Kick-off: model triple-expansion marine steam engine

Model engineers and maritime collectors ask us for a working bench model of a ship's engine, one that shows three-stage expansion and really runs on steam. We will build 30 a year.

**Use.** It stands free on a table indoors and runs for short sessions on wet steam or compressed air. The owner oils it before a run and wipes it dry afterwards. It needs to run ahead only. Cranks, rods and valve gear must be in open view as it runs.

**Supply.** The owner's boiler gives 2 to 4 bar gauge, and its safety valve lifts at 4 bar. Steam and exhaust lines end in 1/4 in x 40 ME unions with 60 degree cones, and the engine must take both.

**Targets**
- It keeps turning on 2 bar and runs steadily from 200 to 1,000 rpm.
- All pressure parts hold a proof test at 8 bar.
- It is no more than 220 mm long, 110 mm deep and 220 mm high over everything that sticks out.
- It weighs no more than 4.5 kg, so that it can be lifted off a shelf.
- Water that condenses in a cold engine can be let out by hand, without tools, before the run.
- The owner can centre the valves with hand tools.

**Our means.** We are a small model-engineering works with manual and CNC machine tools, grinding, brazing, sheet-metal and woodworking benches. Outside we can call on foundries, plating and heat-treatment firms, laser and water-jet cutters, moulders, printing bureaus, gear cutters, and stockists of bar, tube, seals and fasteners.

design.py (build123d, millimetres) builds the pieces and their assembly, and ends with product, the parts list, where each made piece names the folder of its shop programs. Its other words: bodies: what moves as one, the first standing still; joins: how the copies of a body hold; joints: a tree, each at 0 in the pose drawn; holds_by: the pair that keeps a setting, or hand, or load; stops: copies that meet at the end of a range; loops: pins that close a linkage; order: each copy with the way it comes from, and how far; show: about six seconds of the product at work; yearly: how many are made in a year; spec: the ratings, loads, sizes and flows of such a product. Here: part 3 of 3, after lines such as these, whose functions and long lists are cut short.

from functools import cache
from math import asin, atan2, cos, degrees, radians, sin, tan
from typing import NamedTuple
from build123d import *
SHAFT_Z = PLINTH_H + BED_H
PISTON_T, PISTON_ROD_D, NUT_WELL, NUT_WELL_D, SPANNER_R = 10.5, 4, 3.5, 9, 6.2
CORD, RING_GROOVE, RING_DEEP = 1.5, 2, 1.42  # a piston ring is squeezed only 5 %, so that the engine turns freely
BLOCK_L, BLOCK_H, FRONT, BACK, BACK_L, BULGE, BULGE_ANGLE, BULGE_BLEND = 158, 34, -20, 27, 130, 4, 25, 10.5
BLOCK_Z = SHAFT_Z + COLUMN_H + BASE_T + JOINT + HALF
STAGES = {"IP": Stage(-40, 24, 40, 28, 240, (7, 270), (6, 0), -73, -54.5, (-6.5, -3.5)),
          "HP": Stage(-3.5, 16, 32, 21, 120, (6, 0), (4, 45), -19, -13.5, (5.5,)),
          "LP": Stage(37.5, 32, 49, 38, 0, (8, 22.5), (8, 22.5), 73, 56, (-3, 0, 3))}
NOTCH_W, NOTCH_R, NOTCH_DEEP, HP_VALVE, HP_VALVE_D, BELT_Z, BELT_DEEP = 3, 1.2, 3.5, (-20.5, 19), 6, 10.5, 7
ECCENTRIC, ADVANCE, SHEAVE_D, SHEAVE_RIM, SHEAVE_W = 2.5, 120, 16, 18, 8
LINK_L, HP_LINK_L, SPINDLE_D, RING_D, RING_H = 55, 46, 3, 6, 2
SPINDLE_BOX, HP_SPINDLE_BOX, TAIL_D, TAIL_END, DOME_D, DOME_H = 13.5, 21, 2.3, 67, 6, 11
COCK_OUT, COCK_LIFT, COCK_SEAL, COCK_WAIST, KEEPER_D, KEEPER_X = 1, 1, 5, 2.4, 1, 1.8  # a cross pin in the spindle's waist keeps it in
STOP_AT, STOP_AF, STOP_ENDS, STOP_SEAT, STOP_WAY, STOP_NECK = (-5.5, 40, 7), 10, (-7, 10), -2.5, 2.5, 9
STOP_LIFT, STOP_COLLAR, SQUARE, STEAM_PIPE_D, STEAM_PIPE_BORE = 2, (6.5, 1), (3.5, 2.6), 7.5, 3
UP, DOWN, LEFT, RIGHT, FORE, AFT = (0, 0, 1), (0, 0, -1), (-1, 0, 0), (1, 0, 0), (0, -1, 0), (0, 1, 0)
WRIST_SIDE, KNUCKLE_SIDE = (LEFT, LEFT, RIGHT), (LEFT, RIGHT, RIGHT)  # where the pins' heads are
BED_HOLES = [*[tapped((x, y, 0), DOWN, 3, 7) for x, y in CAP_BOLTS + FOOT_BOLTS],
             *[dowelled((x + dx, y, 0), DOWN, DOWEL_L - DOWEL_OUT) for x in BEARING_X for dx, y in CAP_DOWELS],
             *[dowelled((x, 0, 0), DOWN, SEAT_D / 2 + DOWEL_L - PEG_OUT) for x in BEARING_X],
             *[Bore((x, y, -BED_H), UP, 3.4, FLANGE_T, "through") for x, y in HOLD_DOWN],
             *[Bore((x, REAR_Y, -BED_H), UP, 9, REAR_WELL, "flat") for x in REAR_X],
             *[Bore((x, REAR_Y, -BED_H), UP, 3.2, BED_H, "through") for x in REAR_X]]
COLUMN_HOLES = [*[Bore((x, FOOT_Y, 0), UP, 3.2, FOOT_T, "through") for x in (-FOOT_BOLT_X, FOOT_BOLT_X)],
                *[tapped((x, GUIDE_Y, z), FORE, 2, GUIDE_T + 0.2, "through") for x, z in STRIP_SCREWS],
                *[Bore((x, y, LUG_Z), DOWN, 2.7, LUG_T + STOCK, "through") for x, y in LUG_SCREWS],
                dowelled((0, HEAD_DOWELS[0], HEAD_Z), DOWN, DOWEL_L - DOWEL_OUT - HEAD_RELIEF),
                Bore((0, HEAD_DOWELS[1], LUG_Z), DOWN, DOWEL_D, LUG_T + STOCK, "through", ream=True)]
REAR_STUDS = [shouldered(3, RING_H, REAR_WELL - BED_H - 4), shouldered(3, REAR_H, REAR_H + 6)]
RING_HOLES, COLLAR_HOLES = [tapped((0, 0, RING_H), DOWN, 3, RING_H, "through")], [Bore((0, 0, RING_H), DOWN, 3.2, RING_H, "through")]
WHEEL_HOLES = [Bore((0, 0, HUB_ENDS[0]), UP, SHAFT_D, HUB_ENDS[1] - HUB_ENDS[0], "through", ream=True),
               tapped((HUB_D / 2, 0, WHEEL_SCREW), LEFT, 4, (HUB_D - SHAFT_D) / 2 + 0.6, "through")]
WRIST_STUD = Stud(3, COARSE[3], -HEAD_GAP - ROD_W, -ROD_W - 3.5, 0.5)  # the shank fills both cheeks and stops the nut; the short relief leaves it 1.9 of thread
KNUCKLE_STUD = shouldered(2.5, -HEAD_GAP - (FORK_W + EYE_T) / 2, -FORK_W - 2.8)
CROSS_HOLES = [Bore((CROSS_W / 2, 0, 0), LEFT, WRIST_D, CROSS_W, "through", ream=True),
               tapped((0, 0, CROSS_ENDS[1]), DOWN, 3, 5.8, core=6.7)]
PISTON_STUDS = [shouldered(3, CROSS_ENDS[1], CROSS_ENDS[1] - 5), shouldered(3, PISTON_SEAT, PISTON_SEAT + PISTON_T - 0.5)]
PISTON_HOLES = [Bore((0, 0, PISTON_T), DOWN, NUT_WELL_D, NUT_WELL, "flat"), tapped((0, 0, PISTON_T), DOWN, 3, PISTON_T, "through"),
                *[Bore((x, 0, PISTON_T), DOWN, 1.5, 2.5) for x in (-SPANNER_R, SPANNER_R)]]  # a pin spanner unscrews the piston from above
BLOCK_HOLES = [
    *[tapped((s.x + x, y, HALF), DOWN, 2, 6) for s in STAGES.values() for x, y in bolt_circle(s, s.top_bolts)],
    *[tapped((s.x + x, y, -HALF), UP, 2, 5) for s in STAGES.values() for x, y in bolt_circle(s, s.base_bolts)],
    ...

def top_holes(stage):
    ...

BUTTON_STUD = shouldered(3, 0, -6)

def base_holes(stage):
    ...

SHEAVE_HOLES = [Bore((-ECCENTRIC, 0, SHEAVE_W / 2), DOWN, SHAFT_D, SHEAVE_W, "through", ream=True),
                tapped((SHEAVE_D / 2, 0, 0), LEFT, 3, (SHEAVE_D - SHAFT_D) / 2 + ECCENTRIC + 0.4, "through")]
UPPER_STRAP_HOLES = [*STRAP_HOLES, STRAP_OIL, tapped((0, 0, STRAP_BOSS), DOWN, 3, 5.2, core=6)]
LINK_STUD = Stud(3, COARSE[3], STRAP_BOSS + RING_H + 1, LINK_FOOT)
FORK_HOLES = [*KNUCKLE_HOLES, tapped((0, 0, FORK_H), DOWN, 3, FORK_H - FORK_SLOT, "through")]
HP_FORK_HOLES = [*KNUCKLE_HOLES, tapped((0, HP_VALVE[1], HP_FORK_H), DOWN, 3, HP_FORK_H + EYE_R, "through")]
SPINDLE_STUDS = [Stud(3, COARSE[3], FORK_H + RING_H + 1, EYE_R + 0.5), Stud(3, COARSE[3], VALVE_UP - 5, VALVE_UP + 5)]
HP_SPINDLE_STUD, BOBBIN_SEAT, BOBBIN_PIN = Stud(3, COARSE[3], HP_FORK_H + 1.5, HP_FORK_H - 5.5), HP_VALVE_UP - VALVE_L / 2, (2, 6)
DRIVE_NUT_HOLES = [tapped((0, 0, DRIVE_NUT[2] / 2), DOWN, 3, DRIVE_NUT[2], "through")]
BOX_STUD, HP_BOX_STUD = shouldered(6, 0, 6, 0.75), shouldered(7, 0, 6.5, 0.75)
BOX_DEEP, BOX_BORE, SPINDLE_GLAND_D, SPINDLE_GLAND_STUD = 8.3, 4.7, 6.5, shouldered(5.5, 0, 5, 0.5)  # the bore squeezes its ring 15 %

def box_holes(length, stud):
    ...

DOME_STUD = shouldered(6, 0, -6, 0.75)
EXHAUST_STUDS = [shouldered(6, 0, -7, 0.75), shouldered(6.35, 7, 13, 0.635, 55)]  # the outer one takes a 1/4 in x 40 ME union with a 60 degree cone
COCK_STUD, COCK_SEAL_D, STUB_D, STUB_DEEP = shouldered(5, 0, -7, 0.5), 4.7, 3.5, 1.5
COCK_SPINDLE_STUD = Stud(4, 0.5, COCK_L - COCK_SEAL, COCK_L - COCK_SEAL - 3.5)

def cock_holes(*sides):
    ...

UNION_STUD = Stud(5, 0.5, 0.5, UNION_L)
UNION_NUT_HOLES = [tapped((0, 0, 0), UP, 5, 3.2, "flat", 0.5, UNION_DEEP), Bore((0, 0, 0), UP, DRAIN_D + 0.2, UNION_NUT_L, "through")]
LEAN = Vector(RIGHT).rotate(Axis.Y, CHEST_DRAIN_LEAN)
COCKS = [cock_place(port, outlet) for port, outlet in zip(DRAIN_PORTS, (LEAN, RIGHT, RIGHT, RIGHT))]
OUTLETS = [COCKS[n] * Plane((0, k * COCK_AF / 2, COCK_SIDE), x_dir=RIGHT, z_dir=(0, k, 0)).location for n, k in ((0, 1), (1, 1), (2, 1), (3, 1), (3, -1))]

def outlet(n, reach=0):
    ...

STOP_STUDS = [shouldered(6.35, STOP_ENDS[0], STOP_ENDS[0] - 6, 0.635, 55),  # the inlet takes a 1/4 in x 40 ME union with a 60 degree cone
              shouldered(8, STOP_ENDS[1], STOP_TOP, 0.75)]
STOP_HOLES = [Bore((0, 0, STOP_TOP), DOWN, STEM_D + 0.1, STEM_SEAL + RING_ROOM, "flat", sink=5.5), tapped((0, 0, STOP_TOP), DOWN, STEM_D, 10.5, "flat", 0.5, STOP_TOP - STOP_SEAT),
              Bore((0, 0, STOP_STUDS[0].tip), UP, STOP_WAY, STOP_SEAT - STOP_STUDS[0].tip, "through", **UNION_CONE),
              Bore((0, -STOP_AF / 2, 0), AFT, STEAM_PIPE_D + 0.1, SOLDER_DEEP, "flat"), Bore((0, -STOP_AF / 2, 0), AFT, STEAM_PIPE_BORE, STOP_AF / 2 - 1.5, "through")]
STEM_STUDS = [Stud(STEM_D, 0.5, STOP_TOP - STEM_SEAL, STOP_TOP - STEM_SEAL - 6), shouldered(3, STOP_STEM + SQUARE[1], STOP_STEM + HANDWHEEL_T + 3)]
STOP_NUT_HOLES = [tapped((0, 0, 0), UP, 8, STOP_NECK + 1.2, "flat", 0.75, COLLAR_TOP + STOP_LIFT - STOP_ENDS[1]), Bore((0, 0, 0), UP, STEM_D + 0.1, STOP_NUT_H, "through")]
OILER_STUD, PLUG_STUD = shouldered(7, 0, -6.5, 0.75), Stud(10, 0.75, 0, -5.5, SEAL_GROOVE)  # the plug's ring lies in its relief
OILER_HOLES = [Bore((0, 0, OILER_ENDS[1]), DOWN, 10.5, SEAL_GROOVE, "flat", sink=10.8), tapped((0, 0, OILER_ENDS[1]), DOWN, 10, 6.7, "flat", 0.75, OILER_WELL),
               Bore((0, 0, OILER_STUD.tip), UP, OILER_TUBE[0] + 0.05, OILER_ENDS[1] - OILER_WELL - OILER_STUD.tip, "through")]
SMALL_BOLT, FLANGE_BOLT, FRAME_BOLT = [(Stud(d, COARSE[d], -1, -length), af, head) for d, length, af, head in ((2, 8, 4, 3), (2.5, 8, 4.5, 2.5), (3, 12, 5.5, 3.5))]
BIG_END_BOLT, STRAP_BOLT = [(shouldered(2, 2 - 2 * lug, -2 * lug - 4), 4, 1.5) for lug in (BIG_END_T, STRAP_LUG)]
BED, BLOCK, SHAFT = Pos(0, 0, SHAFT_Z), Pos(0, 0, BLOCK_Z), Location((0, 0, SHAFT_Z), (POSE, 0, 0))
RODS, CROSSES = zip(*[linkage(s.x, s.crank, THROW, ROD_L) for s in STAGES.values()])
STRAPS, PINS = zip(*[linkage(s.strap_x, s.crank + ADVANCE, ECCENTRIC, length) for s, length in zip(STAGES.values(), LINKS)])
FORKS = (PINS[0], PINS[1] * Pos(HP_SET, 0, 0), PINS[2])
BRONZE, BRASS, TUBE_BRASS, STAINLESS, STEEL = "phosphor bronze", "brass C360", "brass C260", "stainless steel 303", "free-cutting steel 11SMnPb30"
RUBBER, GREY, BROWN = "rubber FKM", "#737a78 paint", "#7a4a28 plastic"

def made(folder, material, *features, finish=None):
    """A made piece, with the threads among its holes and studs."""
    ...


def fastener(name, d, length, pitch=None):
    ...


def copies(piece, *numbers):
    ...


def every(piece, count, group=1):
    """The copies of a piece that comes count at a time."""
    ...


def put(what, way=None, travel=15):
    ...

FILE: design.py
def steer(what, *moves):
    """A way in of several straight moves, each a direction and a distance, from the piece's place outward."""
    return {**put(what), "path": [Vector(way) * travel for way, travel in moves]}


def swung(what, at, axis, angle, way, travel):
    """Comes in straight, and is then swung to its place."""
    return {**put(what, way, travel), "turn": {"at": at, "axis": axis, "angle": angle}}


def group(name, *steps):
    return {"group": name, "steps": list(steps)}


def along(place, way):
    return tuple((place * Pos(*way)).position - place.position)


TRAINS = list(zip((1, 2, 3), STAGES))

GEAR = {1: ("Eccentric rod-1", "Valve fork-1", "Valve spindle-1", "Slide valve-1", "Drive nut-1", "Fork ring-1"),
        2: ("HP eccentric rod-1", "HP fork-1", "HP valve spindle-1", "Piston valve-1", "Jam screw-1"),
        3: ("Eccentric rod-2", "Valve fork-2", "Valve spindle-2", "Slide valve-2", "Drive nut-2", "Fork ring-2")}
COCK_BODIES = [*every("Drain body", 3), "Tee drain body-1"]
DRAIN_PIPES = ["Chest drain pipe-1", "Link drain pipe-1", "LP drain pipe-1", "Link drain pipe-1", "HP drain pipe-1"]
SEALED = [*every("Spindle box", 2), "HP spindle box-1", *every("Tail guide", 2), "Exhaust union-1", "Lubricator-1", *COCK_BODIES]


def opposite(way):
    return tuple(-v for v in way)


def link_steps(n):
    """Eye soldered on, ring run up the thread, rod screwed into its strap."""
    up = along(STRAPS[n - 1], UP)
    return [put(GEAR[n][0]), put(f"Rod eye-{n}", up), put(f"Strap ring-{n}", opposite(up)), put(f"Upper strap-{n}", opposite(up))]


def strap_steps(n):
    up = along(STRAPS[n - 1], UP)
    return [put(f"Lower strap-{n}", opposite(up), 20), put(every("Strap bolt", 2, n), opposite(up), 20),
            put(every("Strap nut", 2, n), up, 6), put(every("Strap lock nut", 2, n), up, 5)]


def knuckle_steps(n):
    return [put(f"Fork pin-{n}", KNUCKLE_SIDE[n - 1]), put(f"Fork nut-{n}", opposite(KNUCKLE_SIDE[n - 1]), 5)]


ORDER = [
    group("engine",
          group("crank", put("Crankshaft-1"),
                group("HP link", *link_steps(2), put("HP fork-1", AFT), *knuckle_steps(2)), put("@HP link", UP, 30), *strap_steps(2),
                *[step for n, name in TRAINS for step in (
                    group(f"{name} rod", put(f"Connecting rod-{n}"), put(f"Crosshead-{n}", UP), put(f"Crosshead pin-{n}", WRIST_SIDE[n - 1], 20),
                          put(f"Crosshead nut-{n}", opposite(WRIST_SIDE[n - 1]), 5)),
                    put(f"@{name} rod", along(RODS[n - 1], UP), 30), put(f"Big-end cap-{n}", along(RODS[n - 1], DOWN), 25),
                    put(every("Big-end bolt", 2, n), along(RODS[n - 1], DOWN), 25),
                    *[steer(nut, (along(RODS[n - 1], UP), 4.5), (along(RODS[n - 1], way), 30))
                      for kind in ("Big-end nut", "Big-end lock nut") for nut, way in zip(every(kind, 2, n), (FORE, AFT))])]),
          put("Bedplate-1"), put([*every("Brass peg", 3), *every("Cap dowel", 6)], UP), put(every("Main brass", 3), UP), put("@crank", UP, 40),
          put(every("Main brass", 3, 2), UP), put(every("Bearing cap", 3), UP, 20), put(every("Cap bolt", 6), UP),
          # each spindle goes in before its packing, which then passes the thread unsqueezed
          group("block", put("Cylinder block-1"),
                *[step for n, m, side in ((1, 1, LEFT), (3, 2, RIGHT)) for step in (
                    put(f"Slide valve-{m}", side), put(f"Drive nut-{m}", side), put(f"Tail guide-{m}", UP), put(f"Spindle box-{m}", DOWN),
                    put(f"Valve spindle-{m}", DOWN, 60), put(f"Spindle packing-{n}", DOWN, 30), put(f"Spindle gland-{n}", DOWN, 30),
                    put(f"Fork ring-{m}", DOWN), put(f"Valve fork-{m}", DOWN))],
                put("HP spindle box-1", DOWN), group("HP valve", put("HP valve spindle-1"), put("Piston valve-1", UP)), put("@HP valve", UP, 80),
                put("Spindle packing-2", DOWN, 30), put("Spindle gland-2", DOWN, 30),
                *[step for _, name in TRAINS for step in (put(f"{name} bottom gasket-1", DOWN), put(f"{name} bottom cover-1", DOWN))],
                put(every("Bottom bolt", 18), DOWN), put(every("Rod packing", 3), DOWN), put(every("Rod gland", 3), DOWN), put(every("Gland bolt", 6), DOWN),
                *[step for n, name in TRAINS for step in (
                    group(f"{name} column", put(f"Column-{n}"), put(every("Column dowel", 2, n), UP)), put(f"@{name} column", DOWN, 90),
                    put(every("Column screw", 2, n), DOWN, 85), put(every("Guide strip", 2, n), AFT), put(every("Strip screw", 4, n), AFT))],
                put(every("Rear column", 3), DOWN)),
          # the feet find their own places over the crossheads, and are bolted down last
          put(every("Column collar", 3), UP), put("@block", UP, 70), put(every("Foot bolt", 6), UP), put(every("Column nut", 3), DOWN)),
    put("Plinth-1"), put("@engine", UP, 30), *[steer(copies("Coach screw", *ns), (UP, 21), (way, 20)) for ns, way in (((1, 3, 5), FORE), ((2, 4, 6), AFT))],
    *[step for n, name in TRAINS for step in (
        group(f"{name} piston", put(f"Piston rod-{n}"), put(f"{name} piston-1", UP), put(f"Piston nut-{n}", UP), put(f"{name} piston ring-1", UP)),
        put(f"@{name} piston", UP, 85), put(f"{name} top gasket-1", UP), put(f"{name} top cover-1", UP), put(f"{name} disc-1", UP), put(f"Button-{n}", UP))],
    put(every("Top bolt", 21), UP),
    put("Jam screw-1", DOWN, 8),
    *[step for n, m, side in ((1, 1, LEFT), (3, 2, RIGHT)) for step in (
        put(f"Sheave-{m}", side, 45), put(f"Sheave screw-{m}", along(SHAFT * Rot(STAGES[TRAINS[n - 1][1]].crank + ADVANCE, 0, 0), UP), 8),
        group(f"link {n}", *link_steps(n)), swung(f"@link {n}", STRAPS[n - 1].position, RIGHT, 25, along(STRAPS[n - 1] * Rot(25, 0, 0), UP), 12),
        *strap_steps(n), *knuckle_steps(n), put(f"Lid gasket-{m}", side), put(f"Chest lid-{m}", side), put(every("Lid bolt", 10, m), side))],
    put("Flywheel-1", RIGHT, 30), put("Flywheel screw-1", along(SHAFT, UP)),
    put("Front cladding-1", FORE), put(every("Cladding screw", 5), FORE), put("Rear cladding-1", AFT), put(copies("Cladding screw", 6, 7, 8, 9), AFT),
    *[step for n, stubs in ((1, [1]), (2, [2]), (3, [3]), (4, [4, 5])) for step in (
        group(f"drain {n}", put(COCK_BODIES[n - 1]), *[put(f"Union stub-{k}", along(OUTLETS[k - 1], UP)) for k in stubs],
              group(f"drain spindle {n}", put(f"Drain spindle-{n}"), put(f"Drain packing-{n}", along(COCKS[n - 1], DOWN))),
              put(f"@drain spindle {n}", along(COCKS[n - 1], UP)), put(f"Drain pin-{n}", along(COCKS[n - 1], AFT))), put(f"@drain {n}", along(COCKS[n - 1], UP)))],
    *[step for ends in ([1], [2, 4], [3], [5]) for step in (
        group(f"drain pipe {ends[0]}", put(DRAIN_PIPES[ends[0] - 1]), put(copies("Union nut", *ends), along(OUTLETS[ends[0] - 1], DOWN), 8),
              put(copies("Pipe nipple", *ends), along(OUTLETS[ends[0] - 1], DOWN), 8)),
        swung(f"@drain pipe {ends[0]}", outlet(0), LEAN, -15, LEAN, 4) if ends == [1] else put(f"@drain pipe {ends[0]}", along(OUTLETS[ends[0] - 1], UP), 4))],
    put(every("Flange gasket", 2), FORE),
    group("transfer", put("Transfer pipe-1"), put("Elbow-1", LEFT), put("Elbow-2", RIGHT)), put("@transfer", FORE, 30), put(every("Flange bolt", 4), FORE),
    put(["Flange gasket-3", "Port gasket-1"], AFT),
    group("steam inlet", put("Port cover-1"), put("Receiver pipe-1", AFT), put("Receiver flange-1", FORE), put("Steam pipe-1", AFT), put("Stop valve body-1", AFT)),
    put("@steam inlet", AFT, 20), put(every("Port bolt", 5), AFT, 12), put(copies("Flange bolt", 5, 6), AFT, 10),
    group("stop spindle", put("Stop valve spindle-1"), put("Stop valve packing-1", DOWN, 22)), put("@stop spindle", UP, 25),
    put("Stop valve nut-1", UP, 30), put("Handwheel-1", UP), put("Handwheel nut-1", UP),
    put("Exhaust union-1", AFT),
    group("lubricator", put("Lubricator-1"), put("Lubricator tube-1", UP, 20)), put("@lubricator", UP),
    group("plug", put("Lubricator plug-1"), put("Plug ring-1", DOWN)), put("@plug", UP)]

STOP_OPEN, COCK_OPEN = 360 * STOP_LIFT / STEM_STUDS[0].pitch, 360 * COCK_LIFT / COCK_SPINDLE_STUD.pitch
LOCK_RING = made("lock_ring", STAINLESS, *RING_HOLES)

product = {
    "name": "Model triple-expansion marine steam engine",
    "yearly": 30,
    "pieces": {
        "Plinth": made("plinth", "mahogany"),
        "Bedplate": made("bedplate", BRONZE, *BED_HOLES),
        "Main brass": made("main_brass", BRONZE),
        "Bearing cap": made("bearing_cap", BRONZE),
        "Column": made("column", BRONZE, *COLUMN_HOLES),
        "Guide strip": made("guide_strip", "stainless steel 304"),
        "Rear column": made("rear_column", STAINLESS, *REAR_STUDS),
        "Column collar": made("column_collar", STAINLESS),
        "Strap ring": LOCK_RING, "Fork ring": LOCK_RING,
        "Crankshaft": made("crankshaft", "steel C45"),
        "Flywheel": made("flywheel", STEEL, *WHEEL_HOLES),
        "Connecting rod": made("connecting_rod", BRONZE),
        "Big-end cap": made("big_end_cap", BRONZE),
        "Crosshead": made("crosshead", BRASS, *CROSS_HOLES),
        "Crosshead pin": made("crosshead_pin", STAINLESS, WRIST_STUD),
        "Piston rod": made("piston_rod", STAINLESS, *PISTON_STUDS),
        **{f"{name} piston": made(f"{name.lower()}_piston", BRASS, *PISTON_HOLES) for name in STAGES},
        "Cylinder block": made("cylinder_block", BRONZE, *BLOCK_HOLES),
        **{f"{name} bottom cover": made(f"{name.lower()}_bottom_cover", BRONZE, *base_holes(s)) for name, s in STAGES.items()},
        **{f"{name} top cover": made(f"{name.lower()}_top_cover", BRONZE, *top_holes(s)) for name, s in STAGES.items()},
        **{f"{name} disc": made(f"{name.lower()}_disc", STEEL, finish=GREY) for name in STAGES},
        **{f"{name} {end} gasket": made("lp_gasket" if name == "LP" else f"{name.lower()}_{end}_gasket", RUBBER, finish=BROWN) for name in STAGES for end in ("top", "bottom")},
        "Button": made("button", BRASS, BUTTON_STUD),
        "Rod gland": made("rod_gland", BRONZE),
        "Chest lid": made("chest_lid", BRONZE),
        "Lid gasket": made("lid_gasket", RUBBER, finish=BROWN),
        "Sheave": made("sheave", STEEL, *SHEAVE_HOLES),
        "Upper strap": made("upper_strap", BRONZE, *UPPER_STRAP_HOLES),
        "Lower strap": made("lower_strap", BRONZE),
        "Eccentric rod": made("eccentric_rod", STAINLESS, LINK_STUD),
        "HP eccentric rod": made("hp_eccentric_rod", "stainless steel 304", LINK_STUD),
        "Rod eye": made("rod_eye", STAINLESS),
        "Valve fork": made("valve_fork", STAINLESS, *FORK_HOLES),
        "HP fork": made("hp_fork", BRONZE, *HP_FORK_HOLES),
        "Fork pin": made("fork_pin", "stainless steel 420", KNUCKLE_STUD),  # the glands drip on it; its shank is hardened and ground, so that it doesn't gall in the eye
        "Valve spindle": made("valve_spindle", STAINLESS, *SPINDLE_STUDS),
        "HP valve spindle": made("hp_valve_spindle", STAINLESS, HP_SPINDLE_STUD),
        "Slide valve": made("slide_valve", BRASS),
        "Drive nut": made("drive_nut", BRASS, *DRIVE_NUT_HOLES),
        "Piston valve": made("piston_valve", STAINLESS),
        "Spindle box": made("spindle_box", BRASS, BOX_STUD, *box_holes(SPINDLE_BOX, BOX_STUD)),
        "HP spindle box": made("hp_spindle_box", BRASS, HP_BOX_STUD, *box_holes(HP_SPINDLE_BOX, HP_BOX_STUD)),
        "Spindle gland": made("spindle_gland", BRASS, SPINDLE_GLAND_STUD),
        "Tail guide": made("tail_guide", BRASS, DOME_STUD),
        "Front cladding": made("front_cladding", "steel DC01", finish=GREY),
        "Rear cladding": made("rear_cladding", "steel DC01", finish=GREY),
        "Flange gasket": made("flange_gasket", RUBBER, finish="#8c2a1c plastic"),
        "Elbow": made("elbow", BRONZE),
        "Transfer pipe": made("transfer_pipe", "copper"),
        "Receiver flange": made("receiver_flange", BRASS),
        "Receiver pipe": made("receiver_pipe", TUBE_BRASS),
        "Port gasket": made("port_gasket", RUBBER, finish=BROWN),
        "Port cover": made("port_cover", BRONZE),
        "Steam pipe": made("steam_pipe", BRONZE),
        "Stop valve body": made("stop_valve_body", BRASS, *STOP_STUDS, *STOP_HOLES),
        "Stop valve spindle": made("stop_valve_spindle", STAINLESS, *STEM_STUDS),
        "Stop valve nut": made("stop_valve_nut", BRASS, *STOP_NUT_HOLES),
        "Handwheel": made("handwheel", BRASS),
        "Exhaust union": made("exhaust_union", BRASS, *EXHAUST_STUDS),
        "Lubricator": made("lubricator", STAINLESS, OILER_STUD, *OILER_HOLES),
        "Lubricator tube": made("lubricator_tube", TUBE_BRASS),
        "Lubricator plug": made("lubricator_plug", STAINLESS, PLUG_STUD),

        "Drain body": made("drain_body", BRASS, COCK_STUD, *cock_holes(1)),
        "Tee drain body": made("tee_drain_body", BRASS, COCK_STUD, *cock_holes(1, -1)),
        "Drain spindle": made("drain_spindle", BRASS, COCK_SPINDLE_STUD),
        "Union stub": made("union_stub", BRASS, UNION_STUD),
        "Pipe nipple": made("pipe_nipple", BRASS),
        "Union nut": made("union_nut", BRASS, *UNION_NUT_HOLES),
        **{f"{name} drain pipe": made(f"{name.lower()}_drain_pipe", TUBE_BRASS) for name in ("Chest", "Link", "HP", "LP")},
        **{f"{name} bolt": made("frame_bolt", STAINLESS, FRAME_BOLT[0]) for name in ("Cap", "Foot")},
        **{f"{name} bolt": made("small_bolt", STAINLESS, SMALL_BOLT[0]) for name in ("Top", "Bottom", "Gland")},
        "Flange bolt": made("flange_bolt", STAINLESS, FLANGE_BOLT[0]),
        "Big-end bolt": made("big_end_bolt", STAINLESS, BIG_END_BOLT[0]),
        "Strap bolt": made("strap_bolt", STAINLESS, STRAP_BOLT[0]),
        "Drain pin": {"bought": "spring pin ISO 8752 1x8", "material": "stainless spring steel 301", "finish": "stainless steel 304"},
        "Coach screw": fastener("hex-head tapping screw ISO 1479 ST2.9x19", 2.9, 19, -1.1),
        "Cladding screw": fastener("slotted pan screw ISO 1580 M2x4", 2, 4),
        **{name: {"bought": size, "material": "stainless steel 304"} for name, size in {
            "Strip screw": "ISO4017 M2x6", "Lid bolt": "ISO4017 M2x8", "Port bolt": "ISO4762 M2.5x10", "Big-end nut": "ISO4032 M2",
            "Brass peg": "ISO2338 2x6", "Cap dowel": "ISO2338 2x6", "Column dowel": "ISO2338 2x6",
            "Column screw": "ISO4762 M2.5x8", "Flywheel screw": "ISO4026 M4x8", "Sheave screw": "ISO4026 M3x5", "Strap nut": "ISO4032 M2",
            "Jam screw": "ISO4026 M3x5", "Big-end lock nut": "ISO4032 M2", "Strap lock nut": "ISO4032 M2",
            "Fork nut": "ISO4032 M2.5", "Column nut": "ISO4032 M3", "Crosshead nut": "ISO4032 M3"}.items()},
        **{f"{name} nut": {"bought": "ISO4032 M3", "material": BRASS, "finish": BRASS} for name in ("Piston", "Handwheel")},
        **{name: {"bought": f"ORING {bore:g}x{cord:g}", "material": RUBBER} for name, bore, cord in (
            *[(f"{name} piston ring", s.bore - 2 * CORD, CORD) for name, s in STAGES.items()],
            ("Rod packing", PISTON_ROD_D, CORD), ("Spindle packing", SPINDLE_D, 1), ("Drain packing", 3, 1), ("Stop valve packing", 3.5, 1), ("Plug ring", 9, 1))}},
    "bodies": {
        "frame": ["Plinth-1", "Bedplate-1", "Cylinder block-1"],
        "crank": ["Crankshaft-1", "Flywheel-1", "Flywheel screw-1", *every("Sheave", 2), *every("Sheave screw", 2)],
        **{f"{name} rod": [f"Connecting rod-{n}", f"Big-end cap-{n}", *every("Big-end bolt", 2, n), *every("Big-end nut", 2, n), *every("Big-end lock nut", 2, n),
                           f"Crosshead pin-{n}", f"Crosshead nut-{n}"] for n, name in TRAINS},
        **{f"{name} piston": [f"Crosshead-{n}", f"Piston rod-{n}", f"{name} piston-1", f"{name} piston ring-1", f"Piston nut-{n}"] for n, name in TRAINS},
        **{f"{name} link": [f"Upper strap-{n}", f"Lower strap-{n}", *every("Strap bolt", 2, n), *every("Strap nut", 2, n), *every("Strap lock nut", 2, n),
                            f"Strap ring-{n}", GEAR[n][0], f"Rod eye-{n}"] for n, name in TRAINS},
        # a slide valve moves with its spindle, but can also lift 0.2 off its face to pass water
        **{f"{name} valve": [*GEAR[n][1:], f"Fork pin-{n}", f"Fork nut-{n}"] for n, name in TRAINS},
        "stop valve": ["Stop valve spindle-1", "Stop valve packing-1", "Handwheel-1", "Handwheel nut-1"],
        **{f"drain {n}": [f"Drain spindle-{n}", f"Drain packing-{n}"] for n in (1, 2, 3, 4)}},
    "joins": [[a, b, "glue"] for n, _ in TRAINS for a, b in (
        (f"Piston rod-{n}", f"Crosshead-{n}"), (f"Crosshead nut-{n}", f"Crosshead pin-{n}"))] + [  # thread-locking compound
        [fitting, "Cylinder block-1", "glue"] for fitting in SEALED] + [  # anaerobic thread sealant for steam, good to 200 C
        [a, b, "press"] for a, b in (
        *[(pin, "Bedplate-1") for pin in every("Brass peg", 3) + every("Cap dowel", 6)],
        *[(pin, f"Column-{n}") for n, _ in TRAINS for pin in every("Column dowel", 2, n)], *zip(every("Drain pin", 4), COCK_BODIES))] + [
        [a, b, "solder"] for a, b in (  # silver-soldered by torch
        ("Piston valve-1", "HP valve spindle-1"),
        *[(GEAR[n][0], f"Rod eye-{n}") for n in GEAR], *[("Transfer pipe-1", elbow) for elbow in every("Elbow", 2)],
        ("Receiver pipe-1", "Port cover-1"), ("Receiver pipe-1", "Receiver flange-1"), ("Steam pipe-1", "Port cover-1"), ("Steam pipe-1", "Stop valve body-1"),
        ("Lubricator tube-1", "Lubricator-1"), *zip(every("Union stub", 5), COCK_BODIES + COCK_BODIES[-1:]), *zip(every("Pipe nipple", 5), DRAIN_PIPES))],
    "joints": [
        {"name": "crank", "type": "hinge", "on": "frame", "moves": "crank", "at": (0, 0, SHAFT_Z), "axis": RIGHT},
        *[joint for n, name in TRAINS for joint in (
            {"name": f"{name} big end", "type": "hinge", "on": "crank", "moves": f"{name} rod", "at": RODS[n - 1].position, "axis": RIGHT},
            {"name": f"{name} stroke", "type": "slide", "on": "frame", "moves": f"{name} piston", "at": CROSSES[n - 1].position, "axis": UP},
            {"name": f"{name} strap", "type": "hinge", "on": "crank", "moves": f"{name} link", "at": STRAPS[n - 1].position, "axis": RIGHT},
            {"name": f"{name} travel", "type": "slide", "on": "frame", "moves": f"{name} valve", "at": (FORKS[n - 1] * Pos(0, HP_VALVE[1] * (n == 2), 0)).position, "axis": UP})],
        {"name": "stop valve", "type": "screw", "on": "frame", "moves": "stop valve", "at": (BLOCK * Pos(*STOP_AT)).position, "axis": UP, "pitch": 0.5, "range": [0, STOP_OPEN],
         "holds_by": ["Stop valve packing-1", "Stop valve body-1"]},
        *[{"name": f"drain {n}", "type": "screw", "on": "frame", "moves": f"drain {n}", "at": at.position, "axis": along(at, UP), "pitch": 0.5, "range": [0, COCK_OPEN],
           "holds_by": [f"Drain packing-{n}", COCK_BODIES[n - 1]]} for n, at in enumerate(COCKS, 1)]],
    "stops": [{"joint": "stop valve", "at": 0, "between": ["Stop valve spindle-1", "Stop valve body-1"]},
              {"joint": "stop valve", "at": STOP_OPEN, "between": ["Stop valve spindle-1", "Stop valve nut-1"]},
              *[{"joint": f"drain {n}", "at": 0, "between": [f"Drain spindle-{n}", body]} for n, body in enumerate(COCK_BODIES, 1)],
              *[{"joint": f"drain {n}", "at": COCK_OPEN, "between": [f"Drain spindle-{n}", f"Drain pin-{n}"]} for n in (1, 2, 3, 4)]],
    "loops": [loop for n, name in TRAINS for loop in (
        {"between": [f"{name} rod", f"{name} piston"], "at": CROSSES[n - 1].position, "axis": RIGHT},
        {"between": [f"{name} link", f"{name} valve"], "at": FORKS[n - 1].position, "axis": RIGHT})],
    "order": ORDER,
    "spec": {"size": [192, 93, 198], "grams": 4470, "mates": [["Stop valve body-1", "1/4-40"], ["Exhaust union-1", "1/4-40"]],
             "loads": [{"in": "Cylinder block-1", "bar": 8}],  # the test pressure; it works at 2 to 4 bar, which the boiler's safety valve limits
             "flows": [{"of": "steam", "bar": 4, "in": (BLOCK * Pos(*STOP_AT) * Pos(0, 0, STOP_STUDS[0].tip + 1)).position,
                        "out": (STOP_AT[0], BACK - BELT_DEEP / 2, BLOCK_Z), "open": {"stop valve": STOP_OPEN}, "shut": {"stop valve": 0}, "bore": 1.5}]},
    "show": [{"move": {"stop valve": 720}, "seconds": 1}, {"move": {"crank": 1440}, "seconds": 4.5, "steady": True}, {"move": {"stop valve": 0}, "seconds": 0.8}],
}
